We want a small quadcopter camera drone with a guard ring round each propeller, for people who film family, pets and flats and then take it outside on a calm day. They will bump walls and ceilings with it, so the guards have to take the knocks. A careless landing puts about 15 N up on the outer edge of one guard, and that mustn't break it. We expect to sell 50,000 a year. It's a mid-priced product: cost matters, but it can't feel like a toy.

It should stay within 370 mm across and 60 mm high, standing on the floor, and under 250 g ready to fly, because of the rules above that. I want 6 minutes of hover from a charge, and full lift of at least one and a half times its weight. The camera records 4K, sends a live picture to the phone, and tilts from 20 degrees up to straight down in flight. It must hold its place over a floor indoors and know when something is close above it. The battery has to swap by hand in seconds and charge from a USB-C lead. People are rough, so allow for 50 N from a thumb or a hand there. The microSD card must come out without tools, and there must be a power button on the drone itself. Expect house dust and room to summer temperatures.

We make parts and small appliances for the consumer trade, so we have our own moulding hall and toolroom, a press shop, machining and a board assembly line. Our usual suppliers cover castings, extrusions, rubber, foam, springs, wire, printing, plating and painting, and the catalogue houses cover motors, cells, cameras and fasteners. Please use standard bought units where they exist, and keep assembly to hand tools on a bench.

The designer's answer:

**What the flight asks for**

The 250 g limit is the hard one, so I set a budget of 245 g and add up the pieces as I go. They come to about 272 g, with about 8 g of leads on top, so I size the lift for 280 g. That is 2.75 N, or 0.69 N per rotor in hover. The other loads are 15 N up at a guard's outer edge, 1.9 N up on a motor (1.17 N of full thrust, the rest for gusts), and 50 N on the battery or its latch.

**Where the four rotors go**

With 76 mm propellers, four touching rings would span only 234 mm. But the discs would then start 31 mm from the centre, and a pod 100 mm across flats reaches 58 mm at its corners, so the rotors would blow onto it. I move the axes out to 114.5 mm. The discs then start at 76.5 mm, 18 mm clear of the pod, and the span is 328 mm.

Going out to the 370 mm limit would allow 97 mm propellers and save about a fifth of the induced power. Each ring's perimeter would grow by about a fifth too, and the frame is already the heaviest group at 89 g. I stay at 76 mm.

**Two crossed bars**

A one-piece cross needs a mould face of 328 by 328 mm. Two bars, each 328 by 97 mm with a ring at both ends, need much smaller tools and pull straight. Both are white ASA with 0.9 mm walls and 1 degree of draft. The upper bar is 13 mm deep at the waist and straddles the lower one, which is 8 mm deep. Four screws on a 37 mm square join them.

Over the lap, the upper bar keeps only 4.85 mm of depth, so long ribs bridge it and cross ribs tie them together. With 15 N at the tip the moment there is 15 x 139 = 2,085 N mm. On about 164 mm4 and 3.3 mm that is 42 MPa. The lower bar's weakest section is its vent row, at about 44 MPa. ASA yields near 45 MPa, so neither bar should carry this alone. The pod chassis is screwed to each arm 48 mm out and shares the load. I estimate 33 MPa with its help, still to be tested.

Each ring is a channel 8.8 mm wide at its sides. A bonded floor closes it into a box, about forty times stiffer in twist than the open channel. Eight red PC-ABS bumpers stand 1 mm proud at the rings' sides and take the scrapes from posts and door frames. A flat wall meets the rings' bare outer ends.

**One strut per rotor, motor hanging**

One strut carries each motor, with the propeller below. Thin spokes all round would block less air, but they couldn't house the wires. The strut also houses an upward range sensor under a tinted dome, one per arm, so the edge of a shelf over one rotor is seen. The price is that a strut 23 to 25 mm wide covers about a quarter of the disc on the inlet side.

The arm cover closes neck and strut from below and holds the motor. Thrust pushes the cover up against the strut, so the screws don't carry it.

**Rotors and power**

Ideal induced power is 0.69^1.5 / sqrt(2 x 1.2 x 0.00454) = 5.5 W per rotor, or 22 W in all. With propeller, motor and controller losses and the boards, I allow 60 W. A size 1404 outrunner at 4,000 rpm a volt gives 2.4 mN m per ampere. Hover needs about 4.5 mN m against 5 rated. The controllers hold each motor to 3.5 A, which gives about 7.8 mN m and 1.17 N. Two ball bearings carry the shaft.

Three 650 mAh cells hold 11.1 x 0.65 = 7.2 Wh. Two cells of the same energy would draw 8.1 A in hover instead of 5.4 A. At peak, four motors and the boards take 4 x 3.5 + 1 = 15 A. The pack gives 0.65 x 30 = 19.5 A and the blade connector 20 A. With 4.5 A for each motor the lift would be 6 N instead of 4.7 N, but the peak would be 19 A, and cells and contacts can overheat that close to their limits.

**Camera**

A three-axis gimbal adds motors to a drone that is already too heavy. I tilt one axis with a 2 g servo, straight on its spline. Even 5 g placed at the lens front, 11 mm out, needs 0.54 mN m, and the servo is rated at 8. The mount hangs on four hollow silicone balls. I estimate its frequency at 60 Hz, against 267 Hz from rotors at 16,000 rpm.

The 4K recorder makes 2 W. A 15 l/min fan blows under its aluminium spreader, and that air warms by 2 / 0.30 = 6.7 K at free flow.

**A battery that slides out**

A lid with a loose pack would need a hinge, a catch and a plug to fumble with. Here the pack slides in from the rear onto its connector, and a spring-loaded hook catches 1.3 mm of the pod's rear ledge. The spring gives 3.5 N at rest and 5.9 N with the latch pressed 2.4 mm. The bay's mouth is flared, and two baffles stop a pack that is upside down. The USB-C socket is in the pack's nose, so it charges outside the drone.

**How the pieces are made**

At 50,000 a year the housings are injection-moulded: ABS for the pod, PC-ABS for arm covers and camera parts, a flame-retardant grade for the battery case, PA6 for the propellers. Most faces that shut against each other in the tool get 2 degrees or more. The spreader is stamped, the foams are die-cut, the power key is moulded silicone, and the boards run on our own line. Motors, servo, camera set, cells, fan, dampers and screws are bought.

**Wires, assembly and service**

A controller in each arm keeps the three phase leads short. One central board would bring twelve of them through the crossing. A power pair and two signal wires run on from each arm, with slack so that its cover can swing down 30 degrees and slide off.

The bars are screwed together first. Then come the bonded ring parts, the arms with their motors, the chassis with the camera mount, the flight board and the camera. The pod cover is plugged in while it lies open like a book, then closed with four screws. Propellers go on last. The clockwise ones have three dimples that match notches in the ducts of the lower bar.

**Check against the brief**

- Under 250 g: missed. It comes to about 280 g with leads, and the frame is where the excess must be found. Before release the frame and the pod must lose 35 g between them, down to the 245 g budget. ASA hasn't the strength to spare for that, so the bars need a plastic that is stronger and stiffer for its weight, and the 15 N landing and the gap round the blades must be worked out again. The model doesn't have these changes yet: it still has the ASA bars and the heavier frame and pod.
- Size: met, 328 of 370 mm across and 53 of 60 mm high.
- Hover for 6 minutes: 60 W x 0.1 h = 6.0 of 7.2 Wh; to be tested.
- Lift: 4 x 1.17 = 4.7 N, or 1.7 times the weight; to be tested with the struts in the inflow.
- Landing on a guard, and knocks against walls and ceilings: to be tested. The domes stand about as high as the guards' tips, so a flat ceiling touches them too. The tips must turn up further to shield them, and the height limit leaves about 7 mm for that. Under the 15 N, I estimate that the tip rises 18 mm and the duct takes 0.7 of the blades' 1.6 mm gap.
- Tilt from 20 degrees up to 90 down: met. Tilted fully up, the camera sees the front guards at the sides of its picture. That stays open: it needs a narrower lens, or a sensor with enough pixels to crop and still give 4K, and neither is chosen yet.
- 4K and live picture: from the bought camera set; to be tested.
- Holding place and sensing above: sensors fitted; to be tested.
- Battery by hand: it takes a 5.9 N press and a pull, without tools; the connector's grip and the seconds are still to be measured. USB-C: met, in the pack's nose. The 50 N loads: to be tested. With 50 N on the latch I estimate that the pack's tail sinks 1.9 mm.
- Card without tools, power button: met, through a 14 x 4 mm side window, where a fingernail reaches the card about 0.5 mm inside the skin, and a 7 mm key in the floor.
- Dust and heat: foam behind the upper vents, none at the slots underneath; to be tested. The vents are open to rain.
- 50,000 a year: the processes suit it.
- Bench assembly with hand tools: met, with screws, plugs, adhesive, soldered leads and a light press for the propellers.
- Cost: not costed. Whether it feels like a toy has to be judged on moulded samples.

A drop onto the feet is also untested, and I would watch the strut roots there.

design.py (build123d, millimetres) builds the pieces and their assembly, and ends with product, the parts list, where each made piece names the folder of its shop programs. Its other words: bodies: what moves as one, the first standing still; joins: how the copies of a body hold; joints: a tree, each at 0 in the pose drawn; after: joints that move first; holds_by: the pair that keeps a setting, or hand, or load; loose: taken away before the rest moves; stops: copies that meet at the end of a range; springs: their two ends; cables: drawn only; order: each copy with the way it comes from, and how far; show: about six seconds of the product at work; comes_out: pulls right out; yearly: how many are made in a year; spec: the ratings, loads, sizes and flows of such a product; drives: what moves each axis; tools: tool points with their payload; balances: it walks, flies, swims or balances. Part 1 of 3:

FILE: design.py
"""Camera quadcopter: two crossed bars with guard rings over a pod with a slide-in battery."""
from functools import cache
from math import asin, cos, hypot, pi, radians, sin, sqrt, tan

from build123d import *


# Mouldings and their screws
WALL, RIB, DRAFT, BOSS_DRAFT, SHUT_DRAFT = 0.9, 1.0, 1.0, 0.6, 3.0
PLAY, LEAD_IN = 0.15, 0.3  # between mouldings
SCREW_D, PILOT_D, CLEAR_D, BOSS_D, WELL_D = 1.7, 1.35, 2.0, 3.4, 3.8  # thread-forming screws for plastics
SHORT_SCREW, LONG_SCREW, CHASSIS_SCREW, M2_LENGTH, TIP_ROOM = 5, 7, 10, 4, 0.5

# Bars: x along the bar, z from its underside
BAR_Z = 34  # underside above the floor
ROTOR_AT = 114.5
WAIST, FLARE_R = 48, 75
RING_R, RING_ROOT, RING_END = 48.5, 110.5, 115.5  # the ring's outside is a short oval about these two centres
BORE_R = 39.7
DECK, UPPER_WAIST, LOWER_WAIST = 16, 13, 8  # heights
CRANK_FROM, CRANK_TO = 37, 54
TIP_FROM, TIP_R, TIP_ANGLE = 153.5, 8, 28  # the upturned end of each ring
EDGE_R, BORE_EDGE_R = 2.5, 0.7
SKIRT_LIFT, SKIRT_FROM, SKIRT_TO = 8.5, 80, 96  # the ring's outer wall is shallower than its duct
RING_RIBS, BOND = (-140, -70, 0, 70, 140), 0.1  # the floor lies on the ribs, a bond line from each wall
FLOOR_TIP, FLOOR_ROOT = (59, 24), (82, 21)  # its horns run out along the neck
MARKS, MARK_W, MARK_H = 3, 1.6, 0.5  # dimples on a clockwise propeller, and as many notches in the ducts that take one
SCOOP_FROM, SCOOP_TO, SCOOP_W, SCOOP_R, SCOOP_DEEP, SCOOP_STEP, SCOOP_LEAN = 55.4, 68, 38, 6.5, 1.8, 0.3, 25
STRUT_FROM, STRUT_TIP, STRUT_TIP_R, STRUT_TAPER, STRUT_EDGE_R = 72, 124.8, 11.6, 1.2, 1.5
STRUT_TOP, STRUT_SEAM, STRUT_BOTTOM = 14.5, 9.2, 8
GUSSET_FROM, GUSSET_FOOT, GUSSET_Y = 60, 74, 12.3  # behind the strut's side walls
HAUNCH_FROM, HAUNCH_TO, HAUNCH_Y = 75.2, 92, 11.3  # these walls are thicker toward the root
MOTOR_RIB_FROM, MOTOR_RIB_Y, MOTOR_RIB_TOP = 93.5, 9.7, 13  # on the arm cover, inside the strut
VENT_AT, VENT_L, VENT_W, VENT_PITCH, VENT_COUNT, VENT_SINK = 25.9, 3.6, 1.4, 2.5, 17, 0.4
FILTER_L, FILTER_W, FILTER_T, FILTER_R = 41.4, 6, 1, 1
BUMPER_L, BUMPER_TOP = 34, 13.3
BUMPER_TAB_L, BUMPER_TAB_H = 10, 1.2
DOME_AT, DOME_D, DOME_H, BEZEL_D, BEZEL_H = 84.7, 12, 4.4, 14.6, 1.0
CLEAR_WALL, DOME_FLANGE_D = 1.1, 13.6
BARRIER_T, BARRIER_LIFT, BARRIER_HOLD = 1, 1.4, 1.1
CROSS_SCREWS, CROSS_WELL_Z = 37, 5.5  # square pattern
POD_SCREW_AT, POD_SCREW_Y, PILOT_FROM = 48, 6, 5.5
STRUT_SCREW_AT, STRUT_SCREW_Y = 101.5, 7
COVER_FROM, COVER_TO, COVER_GAP, CHANNEL_Y = 51, 78, 3, 6  # a cover swings down 30 degrees about its inner end, and then slides off over the pod
COVER_SCREW_AT, COVER_WELL_Z = 55, 9.5
SPAR_Y, SPAR_TO, SPAR_T, SPAR_Z, BRIDGE_TO, BRIDGE_TIE = 21.3, 50, 1.2, 0.8, 42, 26  # ribs along the waist

# Motor, size 1404: z from its mounting face, four M2 on a 9 mm circle, propeller seat with two M2 at 5 mm
MOTOR_D, MOTOR_L, MOTOR_BASE_D, MOTOR_BASE_T, MOTOR_PCD, PROP_PCD = 17.8, 11, 14, 2.4, 9, 5
STATOR_D, STATOR_L, STATOR_TOP, TEETH, POLES = 14, 4, -3.5, 9, 12
SHAFT_D, BEARING_D, BEARING_W, BEARING_TOPS, TUBE_D = 1.5, 4, 2, (-0.9, -5.9), 5.4
BELL_TOP, BELL_CAP, BELL_WALL, MAGNET_T = -3, -8.5, 0.7, 1.0
M2_GRIP = 1.6
SHAFT_OUT = 1.4  # from the propeller's seat: it ends inside the hub, clear of the two screws' heads

# Propeller: z from the motor's seat
PROP_PITCH, BLADE_MAX_ANGLE, BLADE_Z = 51, 22, 4.9
BLADE = ((8.4, 10.6, 3.4), (11.4, 9.4, 2.1), (14, 9.6, 1.5), (18, 10, 1.2), (24, 9.4, 1.05), (31, 7.6, 0.9), (38, 5.3, 0.8))  # radius, chord seen from above, thickness
BLADE_CAMBER = 0.04  # NACA four-digit sections, flared into the hub
BLADE_TAIL = 0.5  # the thinnest trailing edge that nylon fills
HUB_D, HUB_BORE, HUB_H, HUB_PRESS, ROOT_R = 21.6, 18, 8.4, 0.04, 0.8
HUB_AIR_AT, HUB_AIR_D = 6.2, 3.6
BLADE_ANGLES = (108, 107, 14, 53)

# Pod: x forward, y to the left, z from the floor
POD_TURN, POD_W, POD_R = 135, 100, 30
CREST_W, DISH_W, DISH_R = 88.6, 84.6, 36
POD_BOTTOM, POD_SEAM, POD_SHOULDER, DISH_Z, POD_TAPER, POD_BOTTOM_R = 2, 23.8, 26.5, 32, 9, 9
OPENING_L, OPENING_W, OPENING_R = 64, 45, 8  # the cross-shaped way for wires and air under the bars; a lip round it keeps water out
DRAIN_Y, DRAIN_W = 19, 3  # a gutter under each arm empties the dish
CORNER_SCREWS, FEET, FOOT_D = 70, 56, 8  # square patterns
POST_TOP = 7.4
GROMMET_D, GROMMET_WAIST, GROMMET_BORE, GROMMET_LIP = 4.8, 3.6, 2.5, 1
EYELET_WALL, EYELET_HEAD = 0.3, 4  # tubular rivet DIN 7340 A 2.5 x 0.3 x 3
CHASSIS_WALL, TUB_WALL, TUB_RIB = 1.0, 1.1, 1.3  # the chassis ties the arms, and the pod cover takes the landings
FLOOR_Z = POD_BOTTOM + TUB_WALL

# Battery
HEAD_END, HEAD_W = -60.5, 46
CAP_W, CAP_DEEP, TAB_W, TAB_DEEP = 37, 3.4, 17, 4.8
HEAD_FRONT, CASE_FRONT, CASE_W, CASE_Z, CASE_TOP, RUNNER, RUNNER_H = -40, 20, 33, 3.4, 23.4, 2, 1
NOSE_L, NOSE_IN = 7, 3  # the lead-in on the pack's nose
CELL_L, CELL_W, CELL_T, CELL_FRONT, CELL_TAB_Y = 52, 30, 5.5, 13, 12  # a tenth of their thickness is left for swelling
CUSHION_W, CUSHION_H, CUSHION_T, CUSHION_R = 20, 15, 1, 1
USB_W, USB_H, USB_ROOM = 8.34, 2.56, 4.6  # USB Type-C receptacle for charging
SOCKET_W, SOCKET_H, BLADES_Z, CONTACT_PITCH = 12, 8, 8.3, 2.5
PLUG_AT, PLUG_SCREWS = 23, 20
KEEPERS, KEEPER_L, KEEPER_RAMP, KEEPER_RISE, RAIL_Y = (-23, 6), 7, 4, 1.4, 11
FUNNEL_L, FUNNEL_OUT, SILL_L, SILL_H = 12, 5.5, 2.5, 0.9  # lead-ins at the bay's mouth
BAY_WALL, BAY_WALL_Z, BAY_R = 1.6, 18, 0.5  # the walls beside the mouth, which carry the floor there
BAFFLE_FROM, BAFFLE_TO, BAFFLE_Z = -33, -29, 20  # they stop the runners of a pack that is upside down
LATCH_TOP, LATCH_T, LATCH_W, LATCH_TRAVEL, HOOK_FOOT, HOOK_TOP, HOOK_L, HOOK_FORK = 21.8, 1.2, 12, 2.4, 22.5, 25.1, 5.5, 2.4
LEDGE_T, LEDGE_W, LEDGE_RIB, LEDGE_BEAM, LEDGE_EASE, HOOK_PLAY, LATCH_RIB_H, BAY_PLAY = 1.5, 24, 12, 52, 0.5, 0.4, 4.7, 0.3
SPRING_AT, SPRING_D, SPRING_WIRE, SPRING_FITTED, SPRING_FREE = -53.5, 4, 0.45, 10, 13.5  # 3.5 N as fitted
BASE_TOP = CASE_Z + WALL
SPRING_Z = LATCH_TOP - LATCH_T - SPRING_FITTED

# Camera and its tilt drive: from the tilt axis, x forward
TILT_AT, TILT_Z, TILT_UP, TILT_DOWN = 37.5, 13.5, 20, 90
CAMERA_W, CAMERA_BACK, CAMERA_FRONT, LENS_D, LENS_FRONT = 14, -4.6, 2.4, 11, 11  # 14 mm body, M8 x 0.5 lens
CRADLE_W, PIVOT_D, STOP_R, STOP_D, STOP_ANGLE = 16.4, 3, 4.6, 1.6, 135
SERVO_REAR, SERVO_FRONT, SERVO_T, SERVO_NOSE, SERVO_LUG, SERVO_END = -12, 4, 8.2, 11.4, 16, 28
SPLINE_D, SPLINE_ROOT, SPLINE_TEETH, SPLINE_PRESS = 3.9, 3.5, 20, 0.04  # micro servo spline, 20 teeth
SERVO_SCREWS = (-14.2, 6.2)
MOUNT_Z, MOUNT_T, MOUNT_W, CHEEK_Y = 11.3, 1, 7, -8.8
FRONT_DAMPER, REAR_DAMPER = (-1.5, 16), (-12.5, 27)
DAMPER_D, DAMPER_WALL, DAMPER_NECK, DAMPER_HEAD, DAMPER_LIP = 6.4, 0.4, 3, 4, 0.8
CAMERA_NOTCH_W, CAMERA_NOTCH_FROM = 21, 29

# Boards, each about its own centre
FLIGHT_W, FLIGHT_T, FLIGHT_HOLES, FLIGHT_Z = 44, 1.0, 25.5, 33  # 25.5 mm stack pattern; its parts hang downward
ARM_SOCKET_Y, SIDE_SOCKET_Y = -3, 12.2
BATTERY_PADS = {"plus": (-13.6, -18.7), "minus": (-18.4, -18.7)}
ESC_AT, ESC_L, ESC_W, ESC_T, ESC_HOLE_Y = 62, 21, 36, 0.8, 15
ESC_LEAD_X, ESC_LEAD_Y, ESC_MOTOR_Y, ESC_SENSOR_Y = -8.4, (-7.8, -10.6, -13, -15), -3, 8.2  # the lead's holes: plus, minus, throttle, report
RANGER_L, RANGER_W, RANGER_T, RANGER_PIN_Y, RANGER_PIN_D, RANGER_PAD_X = 14, 20.6, 0.8, 8.3, 1.4, 5.2
FLOW_Y, FLOW_L, FLOW_W, FLOW_T, FLOW_HOLES = 32, 34, 20, 0.8, 28
FLOW_EYE, FLOW_RANGER, FLOW_KEY, FLOW_SOCKET, SERVO_SOCKET_Y = (6, 4), (-3.5, 5.5), (-5, -3.5), (2, -5), -6
VIDEO_Y, VIDEO_Z, VIDEO_L, VIDEO_W, VIDEO_T, VIDEO_HOLES, VIDEO_LIFT = -35, 10, 38, 22, 1.0, 32, 2
VIDEO_SUPPLY, VIDEO_FAN, VIDEO_CAMERA, VIDEO_ANTENNAS = (10, 8), (-11, 8), (16.5, 6), ((10, -7), (-10, -7))
CARD_L, CARD_W, CARD_T, CARD_OUT, CARD_LIFT, CARD_WINDOW_W, CARD_WINDOW_H = 15, 11, 0.8, 2, 0.3, 14, 4  # microSD in a push-push slot
SPREADER_L, SPREADER_W, SPREADER_H, SPREADER_T, SPREADER_OFF = 48, 21, 5.5, 0.5, 2.2
FAN_Y, FAN_W, FAN_T = -31.2, 15, 4
ANTENNA_Z, ANTENNA_L, ANTENNA_W, ANTENNA_T = 20, 28, 6, 0.3
KEY_D, KEY_PROUD, KEY_PLAY, SWITCH_H, SWITCH_TRAVEL = 7, 0.6, 0.3, 1.9, 0.25
SH_H, SH_DEEP, SH_BACK = 2.9, 4.25, 0.8  # JST SH, 1.0 mm pitch
PICO_W, PICO_H, PICO_DEEP, PICO_PITCH = 11.95, 2, 7.6, 2  # Molex Pico-Lock 2.0, four ways
RANGER_Z = STRUT_TOP - WALL - CLEAR_WALL - RANGER_T

BOTTOM = (Align.CENTER, Align.CENTER, Align.MIN)
TOP = (Align.CENTER, Align.CENTER, Align.MAX)


def slope(angle):
    return tan(radians(angle))


def square(side):
    return [(x * side / 2, y * side / 2) for x in (1, -1) for y in (1, -1)]


def pair(x, y):
    return [(x, y), (x, -y)]


def both_ends(points):
    return [(s * x, y) for s in (1, -1) for x, y in points]


def post(d, z_from, z_to, taper=0.0):
    """A round post of diameter d at z_from that widens by its taper toward z_to."""
    low, high = sorted((z_from, z_to))
    wide = d / 2 + (high - low) * slope(taper)
    if not taper:
        return Solid.make_cylinder(d / 2, high - low, Plane.XY.offset(low))
    return Solid.make_cone(*((d / 2, wide) if z_from < z_to else (wide, d / 2)), high - low, Plane.XY.offset(low))


def pin(d, z_root, z_tip):
    """A round pin with a lead-in at its tip."""
    with BuildPart() as peg:
        add(post(d, z_root, z_tip))
        chamfer(peg.edges().sort_by(Axis.Z)[-1 if z_tip > z_root else 0], LEAD_IN)
    return peg.part


def pilot(z_floor, z_mouth):
    """The cored hole for a thread-forming screw, 0.8 d where the screw grips."""
    return post(PILOT_D - 2 * (abs(z_mouth - z_floor) - 2.5) * slope(BOSS_DRAFT), z_floor, z_mouth, BOSS_DRAFT)


def pad(length, width, z_from, z_to, taper=BOSS_DRAFT, r=0.0):
    """A block of that size at z_from that narrows by its taper toward z_to."""
    with BuildPart() as block:
        with BuildSketch(Plane(origin=(0, 0, z_from), x_dir=(1, 0, 0), z_dir=(0, 0, 1 if z_to > z_from else -1))):
            RectangleRounded(length, width, r) if r else Rectangle(length, width)
        extrude(amount=abs(z_to - z_from), taper=taper)
    return block.part


def rim_edges(part, steep=0.2):
    """The edges where the walls meet the faces that look up."""
    walls = {e for f in part.faces() if abs(f.normal_at().Z) < steep for e in f.edges()}
    return [e for f in part.faces() if f.normal_at().Z > steep for e in f.edges() if e in walls]


# ---------------------------------------------------------------- bars

def bar_plan(inset):
    ring, flare, half = RING_R - inset, FLARE_R + inset, WAIST / 2 - inset
    rise = WAIST / 2 + FLARE_R
    run = sqrt((RING_R + FLARE_R) ** 2 - rise**2)
    start, touch = (RING_ROOT - run, half), (RING_ROOT - run * ring / (ring + flare), rise * ring / (ring + flare))
    with BuildSketch() as plan:
        with BuildLine():
            RadiusArc(start, touch, -flare)
            RadiusArc(touch, (RING_ROOT, ring), ring)
            Line((RING_ROOT, ring), (RING_END, ring))
            mirror(about=Plane.XZ)
            ThreePointArc((RING_END, ring), (RING_END + ring, 0), (RING_END, -ring))
            mirror(about=Plane.YZ)
            Line((-start[0], half), start)
            Line((-start[0], -half), (start[0], -half))
        make_face()
    return plan.sketch


def bar_side(waist, inset):
    """The bar from the side: waist, S-curve, ring deck, upturned tip."""
    run, rise = CRANK_TO - CRANK_FROM, DECK - waist
    r = (run**2 + rise**2) / (4 * rise)
    lean, up, tip_r = asin(run / 2 / r), radians(TIP_ANGLE), TIP_R + inset
    middle = (CRANK_FROM + run / 2 + inset * sin(lean), waist + rise / 2 - inset * cos(lean))
    ramp, end = (TIP_FROM + tip_r * sin(up), DECK + TIP_R - tip_r * cos(up)), RING_END + RING_R + 1
    with BuildSketch(Plane.XZ) as side:
        with BuildLine():
            RadiusArc((CRANK_FROM, waist - inset), middle, -(r + inset))
            RadiusArc(middle, (CRANK_TO, DECK - inset), r - inset)
            Line((CRANK_TO, DECK - inset), (TIP_FROM, DECK - inset))
            RadiusArc((TIP_FROM, DECK - inset), ramp, -tip_r)
            Polyline(ramp, (end, ramp[1] + (end - ramp[0]) * tan(up)), (end, -1))
            mirror(about=Plane.YZ)
            Line((-CRANK_FROM, waist - inset), (CRANK_FROM, waist - inset))
            Line((-end, -1), (end, -1))
        make_face()
    return side.sketch


def strut_plan(inset):
    r, centre, lean = STRUT_TIP_R - inset, STRUT_TIP - STRUT_TIP_R, radians(STRUT_TAPER)
    x, y = centre + r * sin(lean), r * cos(lean)
    root = y + (x - STRUT_FROM) * tan(lean)
    with BuildSketch() as plan:
        with BuildLine():
            Polyline((x, y), (STRUT_FROM, root), (STRUT_FROM, -root), (x, -y))
            ThreePointArc((x, y), (centre + r, 0), (x, -y))
        make_face()
    return plan.sketch


def strut_body(inset):
    with BuildPart() as strut:
        with BuildSketch(Plane.XY.offset(STRUT_BOTTOM)):
            add(strut_plan(inset))
        extrude(amount=STRUT_TOP - inset - STRUT_BOTTOM, taper=DRAFT)
        fillet(strut.edges().group_by(Axis.Z)[-1].sort_by(Axis.X)[1:], STRUT_EDGE_R - inset)
    return strut.part


def under_strut(gap, bottom=-1):
    """What lies under the strut's seam: the arm cover, and the gap in the duct that it closes."""
    with BuildPart() as room:
        with BuildSketch(Plane.XY.offset(bottom)):
            add(strut_plan(-gap - (STRUT_SEAM - bottom) * slope(SHUT_DRAFT)))
        extrude(amount=STRUT_SEAM - bottom, taper=SHUT_DRAFT)
    return room.part


def scoop(inset):
    """The sunk panel at the ring's root: deepest toward the waist, ending in a fine step toward the ring."""
    fall, out = (SCOOP_DEEP - SCOOP_STEP) / (SCOOP_TO - SCOOP_FROM), slope(SCOOP_LEAN) + inset / cos(radians(SCOOP_LEAN))
    with BuildPart() as tool:
        with Locations((SCOOP_FROM + SCOOP_W / 2, 0)):
            add(pad(SCOOP_W + 2 * out, SCOOP_W + 2 * out, DECK + 1, DECK - 3.5, SCOOP_LEAN, SCOOP_R + out))
        with BuildSketch(Plane.XZ):
            floor = [(x, DECK - SCOOP_STEP - inset - (SCOOP_TO - x) * fall) for x in (SCOOP_FROM - 3, SCOOP_TO + inset)]
            Polygon(*floor, (floor[1][0] + 1, DECK + 2), (floor[0][0], DECK + 2), align=None)
        extrude(amount=SCOOP_W, both=True, mode=Mode.INTERSECT)
    return tool.part


def skirt_relief():
    """Lifts the lower edge of the ring's outer wall; the duct keeps its depth."""
    end = RING_END + RING_R + 30
    with BuildPart() as tool:
        with BuildSketch(Plane.XZ) as side:
            Polygon((SKIRT_FROM - 5, -1), (end, -1), (end, SKIRT_LIFT), (SKIRT_TO, SKIRT_LIFT), (SKIRT_FROM, 0), (SKIRT_FROM - 5, 0), align=None)
            fillet(side.vertices().group_by(Axis.Y)[-1].sort_by(Axis.X)[0], 12)
        extrude(amount=RING_R + 30, both=True)
        with Locations((ROTOR_AT, 0)):
            add(post(2 * (BORE_R + 3), -2, DECK), mode=Mode.SUBTRACT)
    return tool.part


def lap_notch():
    """Where the upper bar's walls straddle the lower bar."""
    top = LOWER_WAIST + PLAY
    with BuildPart() as tool:
        with BuildSketch(Plane.XZ) as side:
            with Locations((0, -1)):
                Trapezoid(WAIST + 2 * PLAY + 0.5, top + 1, 90 - 2.2, align=(Align.CENTER, Align.MIN))
            fillet(side.vertices().group_by(Axis.Y)[-1], EDGE_R)
        extrude(amount=RING_R + 30, both=True)
    return tool.part


@cache
def bar_body(waist, inset):
    """The skin of a bar as one solid; with an inset, the room inside it."""
    with BuildPart() as body:
        extrude(bar_plan(inset), amount=DECK + 8, dir=(0, 0, 1))
        draft([f for f in body.faces() if abs(f.normal_at().Z) < 0.5], Plane.XY, DRAFT)
        extrude(bar_side(waist, inset), amount=RING_R + 1, both=True, mode=Mode.INTERSECT)
        fillet(rim_edges(body.part), EDGE_R - inset)
        with Locations(*both_ends([(ROTOR_AT, 0)])):
            add(post(2 * (BORE_R + inset), 0, DECK + 8, DRAFT), mode=Mode.SUBTRACT)
        if not inset:
            fillet([e for e in rim_edges(body.part) if abs(sqrt((abs((e @ 0.5).X) - ROTOR_AT) ** 2 + (e @ 0.5).Y ** 2) - BORE_R) < 0.5], BORE_EDGE_R)
        with PolarLocations(0, 2):
            add(scoop(inset), mode=Mode.SUBTRACT)
            add(strut_body(inset))
    return body.part


def strut_root():
    """Gussets carry the strut's side walls on through the duct, up into the neck's deck."""
    end = GUSSET_FOOT + 3
    with BuildPart() as root:
        with Locations(*pair((GUSSET_FROM + end) / 2, GUSSET_Y)):
            add(pad(end - GUSSET_FROM, SPAR_T, DECK, STRUT_SEAM))
        with BuildSketch(Plane.XZ):
            Polygon((GUSSET_FROM, DECK), (GUSSET_FOOT, STRUT_SEAM), (end, STRUT_SEAM), (end, DECK), align=None)
        extrude(amount=WAIST / 2, both=True, mode=Mode.INTERSECT)
        with Locations(*pair((HAUNCH_FROM + HAUNCH_TO) / 2, HAUNCH_Y)):
            add(pad(HAUNCH_TO - HAUNCH_FROM, SPAR_T, DECK, STRUT_SEAM))
    return root.part


def bar_shell(waist):
    """What both bars share: the shell, its ribs, and the bosses for pod and arm covers."""
    with BuildPart() as inside:
        with PolarLocations(0, 2):
            add(strut_root())
        with Locations(*both_ends(pair(POD_SCREW_AT, POD_SCREW_Y))):
            add(post(BOSS_D + 0.3, 0, DECK, BOSS_DRAFT))
        with Locations(*both_ends(pair(COVER_SCREW_AT, SPAR_Y))):
            add(post(BOSS_D, COVER_WELL_Z, DECK, BOSS_DRAFT))
        with Locations(*pair(0, SPAR_Y)):
            add(pad(2 * SPAR_TO, SPAR_T, DECK, SPAR_Z))
        with Locations(*both_ends(pair(STRUT_SCREW_AT, STRUT_SCREW_Y))):
            add(post(BOSS_D, STRUT_SEAM, DECK, BOSS_DRAFT))
        with Locations(*both_ends(pair(DOME_AT, RANGER_PIN_Y))):
            add(pin(RANGER_PIN_D, DECK, RANGER_Z - LEAD_IN))
        with Locations(*[Rot(0, 0, end) * Pos(ROTOR_AT, 0) * Rot(0, 0, a) * Pos(BORE_R + 7, 0) for end in (0, 180) for a in RING_RIBS]):
            add(pad(16, WALL + 0.2, DECK + 5, SKIRT_LIFT + WALL))
        add(bar_body(waist, WALL / 2), mode=Mode.INTERSECT)
    with BuildPart() as pilots:  # cored up to the sloping ceiling; the long ones are stepped
        with Locations(*both_ends(pair(POD_SCREW_AT, POD_SCREW_Y))):
            add([pilot(DECK, PILOT_FROM), post(CLEAR_D - 0.2, PILOT_FROM, -1, BOSS_DRAFT)])
        with Locations(*both_ends(pair(COVER_SCREW_AT, SPAR_Y))):
            add(pilot(DECK, COVER_WELL_Z))
        add(bar_body(waist, WALL), mode=Mode.INTERSECT)
    with BuildPart() as shell:
        add(bar_body(waist, 0))
        add(bar_body(waist, WALL), mode=Mode.SUBTRACT)
        add(inside.part)
        with PolarLocations(0, 2):
            add(under_strut(PLAY), mode=Mode.SUBTRACT)
            add(skirt_relief(), mode=Mode.SUBTRACT)
        with Locations(*both_ends(pair((RING_ROOT + RING_END) / 2, RING_R))):
            add(pad(BUMPER_TAB_L + 2 * PLAY, 4, SKIRT_LIFT - 1, SKIRT_LIFT + BUMPER_TAB_H, 0), mode=Mode.SUBTRACT)
        with Locations(*both_ends([(DOME_AT, 0)])):
            add(post(DOME_D + 0.1, STRUT_SEAM, DECK), mode=Mode.SUBTRACT)
        add(pilots.part, mode=Mode.SUBTRACT)
        with Locations(*both_ends(pair(STRUT_SCREW_AT, STRUT_SCREW_Y))):
            add(pilot(STRUT_TOP - WALL, STRUT_SEAM), mode=Mode.SUBTRACT)
    return shell.part


def make_upper_bar():
    with BuildPart() as bridge:  # ribs that bridge the lap
        for y, reach in ((CROSS_SCREWS / 2, BRIDGE_TO), (POD_SCREW_Y, POD_SCREW_AT - BOSS_D / 2 + 0.5)):
            with Locations(*pair(0, y)):
                add(pad(2 * reach, SPAR_T, DECK, LOWER_WAIST + PLAY))
        with Locations(*both_ends(pair(CROSS_SCREWS / 2, (CROSS_SCREWS / 2 + SPAR_Y) / 2))):
            add(pad(BOSS_D - 1, SPAR_Y - CROSS_SCREWS / 2, DECK, LOWER_WAIST + PLAY, 0))
        with Locations(*both_ends([(BRIDGE_TIE, 0), (POD_SCREW_AT, 0)])):  # these make the ribs bend with the spars
            add(pad(SPAR_T, 2 * SPAR_Y, DECK, LOWER_WAIST + PLAY))
        add(bar_body(UPPER_WAIST, WALL / 2), mode=Mode.INTERSECT)
        with Locations(*both_ends(pair(POD_SCREW_AT, POD_SCREW_Y))):
            add(post(BOSS_D - 1, 0, DECK + 1), mode=Mode.SUBTRACT)
    with BuildPart() as bar:
        add([bar_shell(UPPER_WAIST), bridge.part])
        add(lap_notch(), mode=Mode.SUBTRACT)
        with Locations(*square(CROSS_SCREWS)):
            add(post(BOSS_D, CROSS_WELL_Z, UPPER_WAIST - WALL / 2, BOSS_DRAFT))
            add(pilot(UPPER_WAIST - WALL, CROSS_WELL_Z), mode=Mode.SUBTRACT)
    return bar.part


def hand_notches():
    with BuildPart() as tool:
        with Locations(*both_ends([(ROTOR_AT + BORE_R + WALL / 2, 0)])), GridLocations(0, 2 * MARK_W, 1, MARKS):
            add(pad(3, MARK_W + 0.2, -1, 2 * MARK_H, SHUT_DRAFT))
    return tool.part


def make_lower_bar():
    ceiling, row = LOWER_WAIST - WALL, VENT_PITCH * (VENT_COUNT - 1) + VENT_W
    boss_end = FLIGHT_Z + FLIGHT_T + GROMMET_LIP - BAR_Z
    with BuildPart() as bar:
        add(bar_shell(LOWER_WAIST))
        add(hand_notches(), mode=Mode.SUBTRACT)
        with Locations(*square(CROSS_SCREWS)):  # wells that take the upper bar's bosses
            add(post(WELL_D + 2 * WALL, CROSS_WELL_Z - WALL, ceiling + WALL / 2, BOSS_DRAFT))
            add(post(WELL_D, CROSS_WELL_Z, DECK, BOSS_DRAFT), mode=Mode.SUBTRACT)
            add(post(CLEAR_D, 0, DECK), mode=Mode.SUBTRACT)
        with Locations(*square(FLIGHT_HOLES)):
            add(post(BOSS_D + 0.4, boss_end, ceiling + WALL / 2, BOSS_DRAFT))
            add(pilot(ceiling, boss_end), mode=Mode.SUBTRACT)
        with Locations(*both_ends([(VENT_AT, 0)])):
            add(pad(FILTER_W + 0.4, FILTER_L + 0.6, ceiling + 0.2, ceiling - VENT_SINK, 0, 1))
            add(pad(VENT_L + 1, row + 0.8, LOWER_WAIST - VENT_SINK, DECK, 0, 1), mode=Mode.SUBTRACT)
            with GridLocations(0, VENT_PITCH, 1, VENT_COUNT):
                Box(VENT_L, VENT_W, DECK, align=BOTTOM, mode=Mode.SUBTRACT)
    return bar.part


def make_ring_floor():
    """Bonded between a ring's outer wall and its duct, it closes the channel into a box that doesn't twist."""
    inset = WALL + BOND + (SKIRT_LIFT + WALL / 2) * slope(DRAFT)
    with BuildPart() as floor:
        with BuildSketch():
            add(bar_plan(inset))
            side = [FLOOR_ROOT, FLOOR_TIP, (FLOOR_TIP[0], RING_R), (RING_END + RING_R, RING_R)]
            Polygon(*[(x, -y) for x, y in side], *reversed(side), align=None, mode=Mode.INTERSECT)
            with Locations((ROTOR_AT, 0)):
                Circle(BORE_R + inset, mode=Mode.SUBTRACT)
        extrude(amount=WALL)
        with Locations(*pair((RING_ROOT + RING_END) / 2, RING_R)):  # the bumpers' tabs clock it
            Box(BUMPER_TAB_L + 2 * PLAY, 3, WALL, align=BOTTOM, mode=Mode.SUBTRACT)
    return floor.part


def make_arm_cover():
    """Closes the neck and the strut from below, and carries the motor and its controller."""
    with BuildPart() as strut:
        add(under_strut(0, 0))
        with Locations((ROTOR_AT, 0)):
            add(post(2 * (BORE_R + WALL - 0.15), STRUT_SEAM, 0, DRAFT), mode=Mode.INTERSECT)
            add(post(2 * (BORE_R - 0.15), STRUT_BOTTOM, -1, DRAFT), mode=Mode.SUBTRACT)
    with BuildPart() as cover:
        with BuildSketch():
            add(bar_plan(WALL + PLAY))
            with Locations((COVER_FROM, 0)):
                Rectangle(COVER_TO - COVER_FROM, 2 * RING_R, align=(Align.MIN, Align.CENTER), mode=Mode.INTERSECT)
            with Locations((ROTOR_AT, 0)):
                Circle(BORE_R + WALL + PLAY, mode=Mode.SUBTRACT)
            RectangleRounded(CREST_W + 2 * COVER_GAP, CREST_W + 2 * COVER_GAP, POD_R - (POD_W - CREST_W) / 2 + COVER_GAP, rotation=POD_TURN, mode=Mode.SUBTRACT)
        extrude(amount=WALL)
        with BuildSketch():
            add(strut_plan(0))
            with Locations((ROTOR_AT, 0)):
                Circle(BORE_R + WALL / 2, mode=Mode.SUBTRACT)
        extrude(amount=WALL)
        add(strut.part)
        with Locations(*pair(ESC_AT, ESC_HOLE_Y)):
            add(post(BOSS_D, STRUT_SEAM - ESC_T, WALL / 2, BOSS_DRAFT))
            add(pilot(WALL, STRUT_SEAM - ESC_T), mode=Mode.SUBTRACT)
        with Locations(*pair(COVER_SCREW_AT, SPAR_Y)):
            add(post(WELL_D + 2 * WALL, COVER_WELL_Z, WALL / 2, BOSS_DRAFT))
            add(post(WELL_D, COVER_WELL_Z - WALL, -1, BOSS_DRAFT), mode=Mode.SUBTRACT)
            add(post(CLEAR_D + 0.2, 0, DECK), mode=Mode.SUBTRACT)
        with Locations(*pair(DOME_AT, CHANNEL_Y)):  # wire channel; the dome board lies on it
            add(pad(7, RIB, STRUT_SEAM, RANGER_Z - 0.05, 0))
        with Locations(*pair((MOTOR_RIB_FROM + ROTOR_AT) / 2, MOTOR_RIB_Y)):  # these carry the motor back to the strut's screws
            add(pad(ROTOR_AT - MOTOR_RIB_FROM, RIB, STRUT_SEAM, MOTOR_RIB_TOP))
        with Locations((ROTOR_AT, 0)):
            add(post(MOTOR_BASE_D, STRUT_SEAM, STRUT_BOTTOM + M2_GRIP))
            add(post(BEARING_D + 0.4, 0, DECK), mode=Mode.SUBTRACT)
            with PolarLocations(MOTOR_PCD / 2, 4, 45):
                add(post(2.3, 0, DECK), mode=Mode.SUBTRACT)
        with Locations(*pair(STRUT_SCREW_AT, STRUT_SCREW_Y)):
            add(post(CLEAR_D + 0.2, -1, DECK), mode=Mode.SUBTRACT)
        with BuildSketch():
            with Locations((STRUT_SCREW_AT, 0)):  # way for the motor's leads
                RectangleRounded(8.5, 4, 1)
            with Locations((ESC_AT + 2, 0)), GridLocations(0, 3.6, 1, 7):  # air for the controller
                SlotOverall(15, 2)
        extrude(amount=DECK, mode=Mode.SUBTRACT)
    return cover.part


def bumper_body(inset):
    with BuildPart() as ring:
        with BuildSketch():
            SlotCenterToCenter(RING_END - RING_ROOT, 2 * (RING_R - inset))
        extrude(amount=DECK, taper=DRAFT)
    return ring.part


def make_bumper():
    with BuildPart() as bumper:
        add(bumper_body(-RIB))
        with BuildSketch(Plane.XZ):
            with Locations((0, (SKIRT_LIFT + BUMPER_TOP) / 2)):
                RectangleRounded(BUMPER_L, BUMPER_TOP - SKIRT_LIFT, 1.5)
        extrude(amount=-2 * RING_R, mode=Mode.INTERSECT)
        add(bumper_body(0), mode=Mode.SUBTRACT)
        with Locations((0, RING_R - WALL / 2, SKIRT_LIFT)):  # the tab in the ring's notch
            Box(BUMPER_TAB_L, 1.8, BUMPER_TAB_H, align=BOTTOM)
        with Locations((0, RING_R - WALL / 2, SKIRT_LIFT + BUMPER_TAB_H)):  # room for the bar's gate scar
            Box(BUMPER_TAB_L - 1, 1.4, 1, align=BOTTOM, mode=Mode.SUBTRACT)
    return bumper.part


DOME_BALL = ((DOME_D / 2) ** 2 + (DOME_H - BEZEL_H / 2) ** 2) / (2 * DOME_H - BEZEL_H)
DOME_CENTRE = WALL + DOME_H - DOME_BALL


def dome_body(inset):
    """z from the strut's ceiling: a short tube through the wall and the bezel, and a spherical cap."""
    ball, centre, r = DOME_BALL, DOME_CENTRE, DOME_D / 2 - inset
    with BuildPart() as dome:
        with BuildSketch(Plane.XZ):
            with BuildLine():
                crown, rim = (0, centre + ball - inset), (r, centre + sqrt((ball - inset) ** 2 - r**2))
                Polyline(crown, (0, -CLEAR_WALL), (r, -CLEAR_WALL), rim)
                RadiusArc(crown, rim, ball - inset)
            make_face()
        revolve(axis=Axis.Z)
    return dome.part


def make_dome():
    with BuildPart() as slot:  # for the light barrier
        with Locations(*both_ends(pair(BARRIER_T, DOME_D / 2 - CLEAR_WALL))):
            add(pad(BARRIER_T, 2 * BARRIER_HOLD, WALL + DOME_H, BARRIER_LIFT - CLEAR_WALL, BOSS_DRAFT))
        add(dome_body(CLEAR_WALL / 2), mode=Mode.INTERSECT)
    with BuildPart() as dome:
        add(dome_body(0))
        with BuildSketch():  # the flange's ears go over the dome board's pins
            Circle(DOME_FLANGE_D / 2)
            SlotCenterToCenter(2 * RANGER_PIN_Y, RANGER_PIN_D + 2.4, rotation=90)
            with Locations(*pair(0, RANGER_PIN_Y)):
                Circle(RANGER_PIN_D / 2 + PLAY, mode=Mode.SUBTRACT)
        extrude(amount=-CLEAR_WALL)
        add(dome_body(CLEAR_WALL), mode=Mode.SUBTRACT)
        add(slot.part)
    return dome.part


def make_light_barrier():
    """Keeps the range sensor's own light, mirrored in the dome, off its receiver; it presses on the sensor's top."""
    with BuildPart() as foam:
        with BuildSketch():
            with Locations((0, DOME_CENTRE)):
                Circle(DOME_BALL - CLEAR_WALL)
            with Locations((0, BARRIER_LIFT - CLEAR_WALL)):
                Rectangle(DOME_D - 2 * CLEAR_WALL, DOME_D, align=(Align.CENTER, Align.MIN), mode=Mode.INTERSECT)
        extrude(amount=BARRIER_T)
    return foam.part


def make_bezel():
    """It goes on last, and the dome centres it."""
    with BuildPart() as bezel:
        Cylinder(BEZEL_D / 2, BEZEL_H, align=BOTTOM)
        fillet(bezel.edges().sort_by(Axis.Z)[-1], 0.5)
        Cylinder(DOME_D / 2 + 0.08, BEZEL_H, align=BOTTOM, mode=Mode.SUBTRACT)
        chamfer(bezel.edges().group_by(Axis.Z)[0].sort_by(SortBy.RADIUS)[0], LEAD_IN)
    return bezel.part


def make_vent_filter():
    with BuildPart() as foam:
        with BuildSketch():
            RectangleRounded(FILTER_W, FILTER_L, FILTER_R)
        extrude(amount=FILTER_T)
    return foam.part


# ---------------------------------------------------------------- propellers and motors

def blade_line(radius, chord, hand, s):
    """The blade's mean line at that radius: s runs from 0 at the leading edge to 1 at the trailing edge."""
    rise = min(PROP_PITCH / (2 * pi * radius), slope(BLADE_MAX_ANGLE)) * chord
    return hand * chord * (0.5 - s), BLADE_Z + rise * (0.5 - s) + 4 * BLADE_CAMBER * chord * s * (1 - s)


def aerofoil(radius, chord, thickness, hand, side):
    """Points of the upper (side 1) or lower (-1) face, from nose to tail."""
    points = []
    for s in ((k / 8) ** 2 for k in range(9)):
        y, z = blade_line(radius, chord, hand, s)
        half = 5 * (0.2969 * sqrt(s) - 0.126 * s - 0.3516 * s**2 + 0.2843 * s**3 - 0.1036 * s**4)
        tail = max(BLADE_TAIL, thickness / 4)
        points.append((y, z + side * (half * (thickness - 0.3 * tail) + s * tail / 2)))
    return points


def propeller(hand):
    """hand 1 turns anticlockwise seen from above, -1 clockwise."""
    with BuildPart() as blade:
        for radius, chord, thickness in BLADE:
            over, under = (aerofoil(radius, chord, thickness, hand, side) for side in (1, -1))
            with BuildSketch(Plane.YZ.offset(radius)):
                with BuildLine():
                    for face in (over, under):
                        add(Edge.make_spline([Vector(*point) for point in face], parameters=list(range(len(face)))))
                    Line(over[-1], under[-1])
                make_face()
        loft()
    with BuildPart() as prop:
        for end in (-M2_GRIP, HUB_H):  # a cup over the motor's bell, widest at the blades
            add(post(HUB_D - 2 * abs(end - BLADE_Z) * slope(DRAFT), end, BLADE_Z, DRAFT))
        with PolarLocations(0, 3):
            add(blade.part)
        fillet([e for e in prop.edges().filter_by(GeomType.BSPLINE) if all(abs(hypot((e @ s).X, (e @ s).Y) - HUB_D / 2) < PLAY for s in (0, 0.5, 1))], ROOT_R)
        add(post(HUB_BORE, 0, HUB_H + 1, BOSS_DRAFT), mode=Mode.SUBTRACT)
        with BuildSketch():
            Circle((SHAFT_D - HUB_PRESS) / 2)  # a light press on the shaft centres it
            with PolarLocations(PROP_PCD / 2, 2):
                Circle(1.1)
            with PolarLocations(HUB_AIR_AT, 6, 30):  # air for the winding
                Circle(HUB_AIR_D / 2)
        extrude(amount=-M2_GRIP, mode=Mode.SUBTRACT)
        add(post(SHAFT_D - HUB_PRESS, -LEAD_IN, 0, 30), mode=Mode.SUBTRACT)
        if hand < 0:
            with PolarLocations(HUB_BORE / 2 - 0.6, MARKS, 60):
                add(post(MARK_W, MARK_H - M2_GRIP, -M2_GRIP, 10), mode=Mode.SUBTRACT)
    return prop.part


def make_propeller_cw():
    return propeller(-1)


def make_propeller_ccw():
    return propeller(1)


def make_motor_stator():
    with BuildPart() as stator:
        with BuildSketch(Plane.XY.offset(STATOR_TOP)):
            Circle(STATOR_D / 2)
            Circle(STATOR_D / 2 - 0.6, mode=Mode.SUBTRACT)
            with PolarLocations(STATOR_D / 2, TEETH, 180 / TEETH):
                Rectangle(2, 1.1, mode=Mode.SUBTRACT)
            with PolarLocations(STATOR_D / 4 + 1.2, TEETH):
                Rectangle(STATOR_D / 2 - 3, 1.1)
            Circle(TUBE_D / 2 + 0.7)
        extrude(amount=-STATOR_L)
        Cylinder(MOTOR_BASE_D / 2, MOTOR_BASE_T, align=TOP)
        Cylinder(TUBE_D / 2, BEARING_W - BEARING_TOPS[1], align=TOP)
        with PolarLocations(MOTOR_BASE_D / 2, 3, -90, 270):
            Cylinder(2.4, MOTOR_BASE_T, align=TOP, mode=Mode.SUBTRACT)
        with PolarLocations(MOTOR_PCD / 2, 4, 45):
            Cylinder(1, MOTOR_BASE_T, align=TOP, mode=Mode.SUBTRACT)
        Cylinder(BEARING_D / 2 - 0.4, MOTOR_L, align=TOP, mode=Mode.SUBTRACT)
        add(post(BEARING_D, 0, BEARING_TOPS[0] - BEARING_W), mode=Mode.SUBTRACT)
        add(post(BEARING_D, BEARING_TOPS[1], -MOTOR_L), mode=Mode.SUBTRACT)
    return stator.part


def make_motor_winding():
    with BuildPart() as coil:
        with BuildSketch(Plane(origin=(TUBE_D / 2 + 0.9, 0, STATOR_TOP - STATOR_L / 2), x_dir=(0, 1, 0), z_dir=(1, 0, 0))):
            RectangleRounded(2.3, STATOR_L + 1.2, 0.7)
            Rectangle(1.1, STATOR_L, mode=Mode.SUBTRACT)
        extrude(amount=2.6)
    with BuildPart() as winding:
        with PolarLocations(0, TEETH):
            add(coil.part)
        add(post(TUBE_D + 2.2, STATOR_TOP + 0.2, STATOR_TOP + 0.5))
        Cylinder(TUBE_D / 2 + 0.5, MOTOR_L, align=TOP, mode=Mode.SUBTRACT)
    return winding.part


def make_motor_bell():
    inner = MOTOR_D - 2 * BELL_WALL
    with BuildPart() as bell:
        add(post(MOTOR_D, BELL_TOP, -MOTOR_L))
        chamfer(bell.edges().sort_by(Axis.Z)[0], 0.6)
        add(post(inner, BELL_TOP, BELL_CAP), mode=Mode.SUBTRACT)
        with BuildSketch(Plane.XY.offset(STATOR_TOP)):  # magnets
            Circle(inner / 2 + 0.1)
            Circle(inner / 2 - MAGNET_T, mode=Mode.SUBTRACT)
            with PolarLocations(inner / 2 - 0.8, POLES):
                Rectangle(1.6, 0.8, mode=Mode.SUBTRACT)
        extrude(amount=-STATOR_L)
        with PolarLocations(HUB_AIR_AT, 6, 30):
            add(post(HUB_AIR_D, BELL_CAP, -MOTOR_L), mode=Mode.SUBTRACT)
        with PolarLocations(PROP_PCD / 2, 2):
            add(post(2, BELL_CAP, -MOTOR_L), mode=Mode.SUBTRACT)
        add(pin(SHAFT_D, -0.1, -MOTOR_L - SHAFT_OUT))
        add(post(SHAFT_D + 0.7, BEARING_TOPS[1] - BEARING_W - 0.05, BELL_CAP))
        add(post(SHAFT_D + 1.3, BEARING_TOPS[0] + 0.05, BEARING_TOPS[0] + 0.45))  # retaining clip
    return bell.part


def make_motor_bearing():  # 681X, 1.5 x 4 x 2
    with BuildPart() as bearing:
        Cylinder(BEARING_D / 2, BEARING_W, align=TOP)
        Cylinder(SHAFT_D / 2 + 0.02, BEARING_W, align=TOP, mode=Mode.SUBTRACT)
    return bearing.part


# ---------------------------------------------------------------- pod

def pod_block(width, corner_r, z_from, z_to, taper):
    return pad(width, width, z_from, z_to, taper, corner_r)


@cache
def chassis_body(inset):
    """The upper part of the pod: a short skirt, a sloping flank, a rounded crest and a sunken dish."""
    flank = asin((POD_W - CREST_W) / 2 / sqrt(((POD_W - CREST_W) / 2) ** 2 + (BAR_Z - POD_SHOULDER) ** 2))
    out = (POD_SHOULDER - POD_SEAM + 1) * tan(flank) - inset / cos(flank)
    dish = 1 + inset * sqrt(2)
    with BuildPart() as body:
        add(pod_block(POD_W - 2 * inset, POD_R - inset, POD_SEAM, BAR_Z, DRAFT))
        add(pod_block(POD_W + 2 * out, POD_R + out, POD_SEAM - 1, BAR_Z - inset, flank / radians(1)), mode=Mode.INTERSECT)
        fillet(body.edges().filter_by(Plane.XY).group_by(Axis.Z)[1], 3 - inset)
        add(pod_block(DISH_W + 2 * dish, DISH_R + dish, BAR_Z + 1, DISH_Z - inset, 45), mode=Mode.SUBTRACT)
        fillet(body.edges().group_by(Axis.Z)[-1], 1.6 - inset)
        with PolarLocations(POD_W / 2 - 5, 4, 45), Locations((0, DRAIN_Y)):
            add(pad(24, DRAIN_W + 2 * inset, BAR_Z + 1, DISH_Z - inset, SHUT_DRAFT), mode=Mode.SUBTRACT)
    return body.part


DAMPERS = [*pair(*FRONT_DAMPER), *pair(*REAR_DAMPER)]


def opening_plan(out):
    with BuildSketch() as plan:
        for turn in (45, -45):
            RectangleRounded(OPENING_L + 2 * out, OPENING_W + 2 * out, OPENING_R + out, rotation=turn)
    return plan.sketch


def ledge_chamfer():
    """The hook's ramp meets the rim here."""
    with BuildPart() as tool:
        with BuildSketch(Plane.XZ):
            with Locations((-POD_W / 2, POD_SEAM)):
                Polygon((LEDGE_EASE + 1, -1), (0, LEDGE_EASE), (-1, LEDGE_EASE), (-1, -1), align=None)
        extrude(amount=LATCH_W / 2 + 1, both=True)
    return tool.part


def make_pod_chassis():
    beam, baffle_y, baffle_t = LEDGE_RIB - POD_W / 2, CASE_W / 2 + 1.2, RIB + 0.4
    with BuildPart() as bosses:
        with Locations(*square(CORNER_SCREWS)):
            add(post(BOSS_D, POD_SEAM, BAR_Z, BOSS_DRAFT))
        with Locations((-POD_W / 2, 0)):  # the ledge that the battery's hook bears on, and its ribs
            add(pad(2 * LEDGE_T + 0.1, LEDGE_W, POD_SHOULDER + 2, POD_SEAM))
            with Locations((0, 0), *pair(0, LATCH_W / 2 + 0.2), *pair(0, LEDGE_W / 2 - 1)):
                add(pad(2 * LEDGE_RIB, RIB + 0.2, BAR_Z, POD_SEAM))
        with Locations((beam, 0)):
            add(pad(RIB + 0.2, LEDGE_BEAM, BAR_Z, POD_SEAM))
        add(chassis_body(WALL / 2), mode=Mode.INTERSECT)
        with Locations(*pair((beam + BAFFLE_TO) / 2, baffle_y)):
            add(pad(BAFFLE_TO - beam, baffle_t, DISH_Z - WALL / 2, BAFFLE_Z))
        with Locations(*pair((beam - 1 + BAFFLE_FROM) / 2, baffle_y)):
            add(pad(BAFFLE_FROM - beam + 1, 2 * baffle_t, BAFFLE_Z - 1, POD_SEAM), mode=Mode.SUBTRACT)
    with BuildPart() as chassis:
        add(chassis_body(0))
        add(chassis_body(CHASSIS_WALL), mode=Mode.SUBTRACT)
        add(bosses.part)
        add(ledge_chamfer(), mode=Mode.SUBTRACT)
        with Locations(*square(CORNER_SCREWS)):
            add(pilot(BAR_Z - 1.5, POD_SEAM), mode=Mode.SUBTRACT)
        with BuildSketch(Plane.XY.offset(DISH_Z)):
            add(opening_plan(CHASSIS_WALL))
        extrude(amount=BAR_Z - DISH_Z)
        with BuildSketch(Plane.XY.offset(DISH_Z - 2)):
            add(opening_plan(0))
            with PolarLocations(POD_SCREW_AT, 4, 45), Locations(*pair(0, POD_SCREW_Y)):
                Circle(CLEAR_D / 2 + 0.1)
            with Locations((TILT_AT, 0)), Locations(*DAMPERS):
                Circle(DAMPER_NECK / 2)
        extrude(amount=5, mode=Mode.SUBTRACT)
    return chassis.part


@cache
def tub_body(inset):
    with BuildPart() as body:
        add(pod_block(POD_W - 2 * inset, POD_R - inset, POD_SEAM, POD_BOTTOM + inset, POD_TAPER))
        fillet(body.edges().group_by(Axis.Z)[0], POD_BOTTOM_R - inset)
    return body.part


GUIDE_Y = CASE_W / 2 + RUNNER + BAY_PLAY
KEEPER_Z, KEEPER_W = BASE_TOP + RUNNER_H + 0.25, RUNNER
KEEPER_TOP, BAY_MOUTH = KEEPER_Z + KEEPER_RISE + 0.6, HEAD_FRONT + 0.4
CARD_Z = VIDEO_Z + SPREADER_T + VIDEO_LIFT + VIDEO_T + CARD_LIFT
FLOW_POSTS = [(x, FLOW_Y) for x in (FLOW_HOLES / 2, -FLOW_HOLES / 2)]
VIDEO_POSTS = [(x, VIDEO_Y) for x in (VIDEO_HOLES / 2, -VIDEO_HOLES / 2)]
PLUG_POSTS = pair(PLUG_AT, PLUG_SCREWS / 2)


def tub_notches():
    """The battery's mouth at the rear and the camera's at the front."""
    with BuildPart() as tool:
        with Locations((HEAD_FRONT - 20, 0)):
            add(pad(42, HEAD_W + 3, POD_SEAM + 3, POD_BOTTOM - 1, SHUT_DRAFT, 2))
        with Locations((CAMERA_NOTCH_FROM + 20, 0)):
            add(pad(40, CAMERA_NOTCH_W + 2, POD_SEAM + 3, POD_BOTTOM - 1, SHUT_DRAFT, 4))
    return tool.part


def keeper_rooms():
    """What lies under the keepers and their ramps, down through their windows in the floor."""
    top = KEEPER_Z + KEEPER_RISE
    lean = top * slope(SHUT_DRAFT + 0.5)
    with BuildPart() as rooms:
        with BuildSketch(Plane.XZ.offset(-GUIDE_Y)), Locations(*[(x, 0) for x in KEEPERS]):
            Polygon((-KEEPER_RAMP - 0.5 - lean, 0), (KEEPER_L + 0.5 + lean, 0), (KEEPER_L + 0.5, KEEPER_Z), (0, KEEPER_Z), (-KEEPER_RAMP, top), (-KEEPER_RAMP - 0.5, top), align=None)
        extrude(amount=KEEPER_W + lean)
        with BuildSketch(Plane.YZ):
            Polygon((GUIDE_Y, 0), (GUIDE_Y, top), (GUIDE_Y - KEEPER_W, top), (GUIDE_Y - KEEPER_W - lean, 0), align=None)
        extrude(amount=POD_W, both=True, mode=Mode.INTERSECT)
        mirror(about=Plane.XZ)
    return rooms.part


def card_window(depth):
    with BuildPart() as tool:
        with BuildSketch(Plane.XZ.offset(POD_W / 2 - 3.5)):
            with Locations((0, CARD_Z + CARD_T / 2)):
                RectangleRounded(CARD_WINDOW_W, CARD_WINDOW_H, 1.5)
        extrude(amount=depth, taper=-SHUT_DRAFT)
    return tool.part

def sill(low, high):
    """The floor's edge droops at the battery's mouth; this is the layer from low to high over its face."""
    with BuildPart() as layer:
        with BuildSketch(Plane.XZ):
            with Locations((HEAD_FRONT - 0.5, FLOOR_Z)):
                Polygon((0, low - SILL_H), (SILL_L, low), (SILL_L, high), (0, high - SILL_H), align=None)
        extrude(amount=GUIDE_Y + 2, both=True)
    return layer.part


def guide_line(x):
    """Half the bay's width."""
    return GUIDE_Y + FUNNEL_OUT * min(1, max(0, (BAY_MOUTH + FUNNEL_L - x) / FUNNEL_L))


def bay_walls():
    """They flare to the mouth, rise from the front keepers into the rear wall, and hang the bay on the rear screws by a web each."""
    rear, mouth, throat, well = -POD_W / 2, BAY_MOUTH, BAY_MOUTH + FUNNEL_L, CORNER_SCREWS / 2
    inner = [(rear, GUIDE_Y + FUNNEL_OUT), (mouth, GUIDE_Y + FUNNEL_OUT), (throat, GUIDE_Y), (KEEPERS[1], GUIDE_Y)]
    with BuildPart() as walls:
        with BuildSketch(Plane.XY.offset(FLOOR_Z - 0.2)) as plan:
            Polygon(*inner, *[(x + 0.3, y + BAY_WALL) for x, y in reversed(inner)], align=None)
            with Locations((-well, guide_line(-well) + BAY_WALL / 2)):
                Rectangle(BAY_WALL, well - guide_line(-well) - BAY_WALL / 2, align=(Align.CENTER, Align.MIN))
            fillet([v for v in plan.vertices() if mouth <= v.X < throat + 1 and v.Y < well - 1], BAY_R + 0.1)
        extrude(amount=BAY_WALL_Z - FLOOR_Z + 0.2, taper=BOSS_DRAFT)
        with BuildSketch(Plane.XZ):
            Polygon((rear, 0), (KEEPERS[1] + 1, 0), (KEEPERS[1] + 1, KEEPER_TOP), (throat, BAY_WALL_Z), (rear, BAY_WALL_Z), align=None)
        extrude(amount=-POD_W / 2, mode=Mode.INTERSECT)
        add(tub_body(WALL / 2), mode=Mode.INTERSECT)
        mirror(about=Plane.XZ)
    return walls.part


def battery_bay():
    """Guides that turn in as the pack's stop, rails to slide on, a shelf that takes the thumb on the latch, and keepers over the runners."""
    mouth, throat, stop = BAY_MOUTH, BAY_MOUTH + FUNNEL_L, CASE_FRONT + 0.2
    with BuildPart() as shelf:
        with BuildSketch(Plane.XY.offset(FLOOR_Z)):
            Polygon((mouth, RAIL_Y), (throat - 1, RAIL_Y), (throat - 1, guide_line(throat - 1) + BAY_WALL / 2), (mouth, guide_line(mouth) + BAY_WALL / 2), align=None)
        extrude(amount=CASE_Z - FLOOR_Z)
        with BuildSketch(Plane.XZ):
            Polygon((mouth + SILL_L, FLOOR_Z), (throat, FLOOR_Z), (throat, CASE_Z), (mouth + 2 * SILL_L, CASE_Z), align=None)
        extrude(amount=-POD_W / 2, mode=Mode.INTERSECT)
    with BuildPart() as side:
        with BuildSketch(Plane.XY.offset(FLOOR_Z - 0.2)):
            Polygon((throat + 0.5, GUIDE_Y), (stop, GUIDE_Y), (stop, CASE_W / 2 - NOSE_IN), (stop + TUB_RIB, CASE_W / 2 - NOSE_IN),
                    (stop + TUB_RIB, GUIDE_Y + TUB_RIB), (throat + 0.5, GUIDE_Y + TUB_RIB), align=None)
        extrude(amount=KEEPER_Z + 0.5 - FLOOR_Z + 0.2)
        add(shelf.part)
        with BuildSketch(Plane.XZ.offset(-RAIL_Y)):
            Polygon((mouth + SILL_L, FLOOR_Z), (CASE_FRONT - 2, FLOOR_Z), (CASE_FRONT - 2, CASE_Z), (mouth + 2 * SILL_L, CASE_Z), align=None)
        extrude(amount=TUB_RIB / 2, both=True)
        for x in KEEPERS:
            with Locations((x + (KEEPER_L - KEEPER_RAMP) / 2, GUIDE_Y + (TUB_RIB - KEEPER_W) / 2)):
                add(pad(KEEPER_L + KEEPER_RAMP, KEEPER_W + TUB_RIB, KEEPER_Z, KEEPER_TOP, DRAFT))
        mirror(about=Plane.XZ)
    return side.part


def make_pod_cover():
    with BuildPart() as ribs:
        for turn in (0, 180):
            with Locations(Rot(0, 0, turn)), Locations(*[(x, POD_W / 2 - 1.8) for x in (15, -15)]):
                add(pad(RIB + 0.75, 4, POD_BOTTOM, POD_SEAM + 1))
        with Locations(*square(CORNER_SCREWS)):
            add(post(WELL_D + 2 * TUB_WALL, POD_SEAM, POD_BOTTOM, BOSS_DRAFT))
        add(tub_body(WALL / 2), mode=Mode.INTERSECT)
    with BuildPart() as cover:
        add(tub_body(0))
        add(tub_body(TUB_WALL), mode=Mode.SUBTRACT)
        add(ribs.part)
        add(bay_walls())
        fillet([e for e in cover.edges(Select.NEW) if abs((e @ 0.5).Y) > guide_line((e @ 0.5).X) + BAY_WALL * 0.8 and (e @ 0.5).Z < BAY_WALL_Z - 0.1], BAY_R)
        with Locations(*[(x, s * (POD_W / 2 - CHASSIS_WALL - PLAY - 1)) for x in (15, -15) for s in (1, -1)]):  # these locate the chassis
            add(pad(RIB + 0.25, 2, POD_SEAM - 0.5, POD_SEAM + 1.5, 0))
        with Locations(*square(CORNER_SCREWS)):
            add(post(WELL_D, POD_SEAM - WALL, 0, BOSS_DRAFT), mode=Mode.SUBTRACT)
            add(post(CLEAR_D + 0.2, 0, POD_SEAM), mode=Mode.SUBTRACT)
        add(battery_bay())
        add(keeper_rooms(), mode=Mode.SUBTRACT)
        add(sill(-TUB_WALL, 0))
        add(sill(0, 2), mode=Mode.SUBTRACT)
        add(post(2.6, POD_BOTTOM - SILL_H, POD_BOTTOM, 10))  # the stub of the sprue
        with Locations(*FLOW_POSTS, *PLUG_POSTS):
            add(post(BOSS_D, POST_TOP, FLOOR_Z - WALL / 2, BOSS_DRAFT))
            add(pilot(POST_TOP - SHORT_SCREW + FLOW_T - TIP_ROOM, POST_TOP), mode=Mode.SUBTRACT)
        with Locations(*VIDEO_POSTS):
            add(post(BOSS_D, VIDEO_Z, FLOOR_Z - WALL / 2, BOSS_DRAFT))
            add(pilot(FLOOR_Z, VIDEO_Z), mode=Mode.SUBTRACT)
        with Locations(*both_ends([(FAN_W / 2 + PLAY + RIB / 2, FAN_Y)]), Pos(0, FAN_Y + FAN_W / 2 + PLAY + RIB / 2) * Rot(0, 0, 90)):  # these locate the fan
            add(pad(RIB, 8, FLOOR_Z, FLOOR_Z + 1, 10))
        add(card_window(4), mode=Mode.SUBTRACT)
        with BuildSketch():
            with Locations((0, FLOW_Y)):
                with Locations(FLOW_EYE):
                    Circle(3.5)
                with Locations(FLOW_RANGER):
                    RectangleRounded(7.5, 5, 1.5)
                with Locations(FLOW_KEY):
                    Circle(KEY_D / 2 + PLAY)
            with Locations((0, FAN_Y)), GridLocations(3.4, 0, 4, 1):  # the fan's inlet
                SlotOverall(FAN_W - 2, 2.2, rotation=90)
            with GridLocations(4.5, 0, 7, 1), Locations((-20, 0)):  # air for the battery
                SlotOverall(18, 3, rotation=90)
        extrude(amount=FLOOR_Z + 0.5, mode=Mode.SUBTRACT)
        add(tub_notches(), mode=Mode.SUBTRACT)
    return cover.part


def make_power_key():  # clear, so that the lamp shines through it
    with BuildPart() as key:
        add(post(KEY_D, -TUB_WALL - KEY_PROUD, 0))
        add(post(KEY_D + 3, 0, 0.6))
        add(post(2.5, 0.6, POST_TOP - SWITCH_H - KEY_PLAY - FLOOR_Z))
    return key.part


def make_heat_spreader():  # z from its underside; the fins hang down and duct the fan's air
    with BuildPart() as sheet:
        with BuildSketch(Plane.YZ) as section:
            with Locations((0, SPREADER_T)):
                Rectangle(SPREADER_W, SPREADER_H, align=(Align.CENTER, Align.MAX))
            fillet(section.vertices().group_by(Axis.Y)[-1], 2 * SPREADER_T)
            with Locations((0, -SPREADER_H)):
                RectangleRounded(SPREADER_W - 2 * SPREADER_T, 2 * SPREADER_H, SPREADER_T, mode=Mode.SUBTRACT)
        extrude(amount=SPREADER_L / 2, both=True)
        with Locations(*both_ends([(VIDEO_HOLES / 2, -SPREADER_OFF)])):
            Hole(CLEAR_D / 2 + 0.1)
    return sheet.part


def make_fan():  # one piece with its impeller
    with BuildPart() as fan:
        with BuildSketch():
            RectangleRounded(FAN_W, FAN_W, 1)
            Circle(FAN_W / 2 - 0.6, mode=Mode.SUBTRACT)
            Circle(3.2)
            with PolarLocations(FAN_W / 3, 5):
                Rectangle(FAN_W / 3 - 0.6, 0.6)
        extrude(amount=FAN_T)
    return fan.part


# ---------------------------------------------------------------- battery

def tub(plan, inset):
    with BuildPart() as body:
        with BuildSketch(Plane.XY.offset(BASE_TOP)):
            add(plan)
            offset(amount=-inset)
        extrude(amount=CASE_TOP - inset - BASE_TOP, taper=BOSS_DRAFT)
        fillet(body.edges().group_by(Axis.Z)[-1], 1.5 - inset)
    return body.part


def head_plan():
    with BuildSketch() as plan:
        with Locations(((HEAD_END + HEAD_FRONT) / 2, 0)):
            RectangleRounded(HEAD_FRONT - HEAD_END, HEAD_W, 2.5)
    return plan.sketch


def pack_plan(rear):
    side = [(rear, -CASE_W / 2), (CASE_FRONT - NOSE_L, -CASE_W / 2), (CASE_FRONT, NOSE_IN - CASE_W / 2)]
    with BuildSketch() as plan:
        Polygon(*side, *[(x, -y) for x, y in reversed(side)], align=None)
        fillet(plan.vertices(), 2.5)
    return plan.sketch


def case_body(inset):
    with BuildPart() as body:
        add([tub(head_plan(), inset), tub(pack_plan(HEAD_FRONT - 10), inset)])
    return body.part


HOOK_BACK = -POD_W / 2 + LEDGE_T + HOOK_PLAY
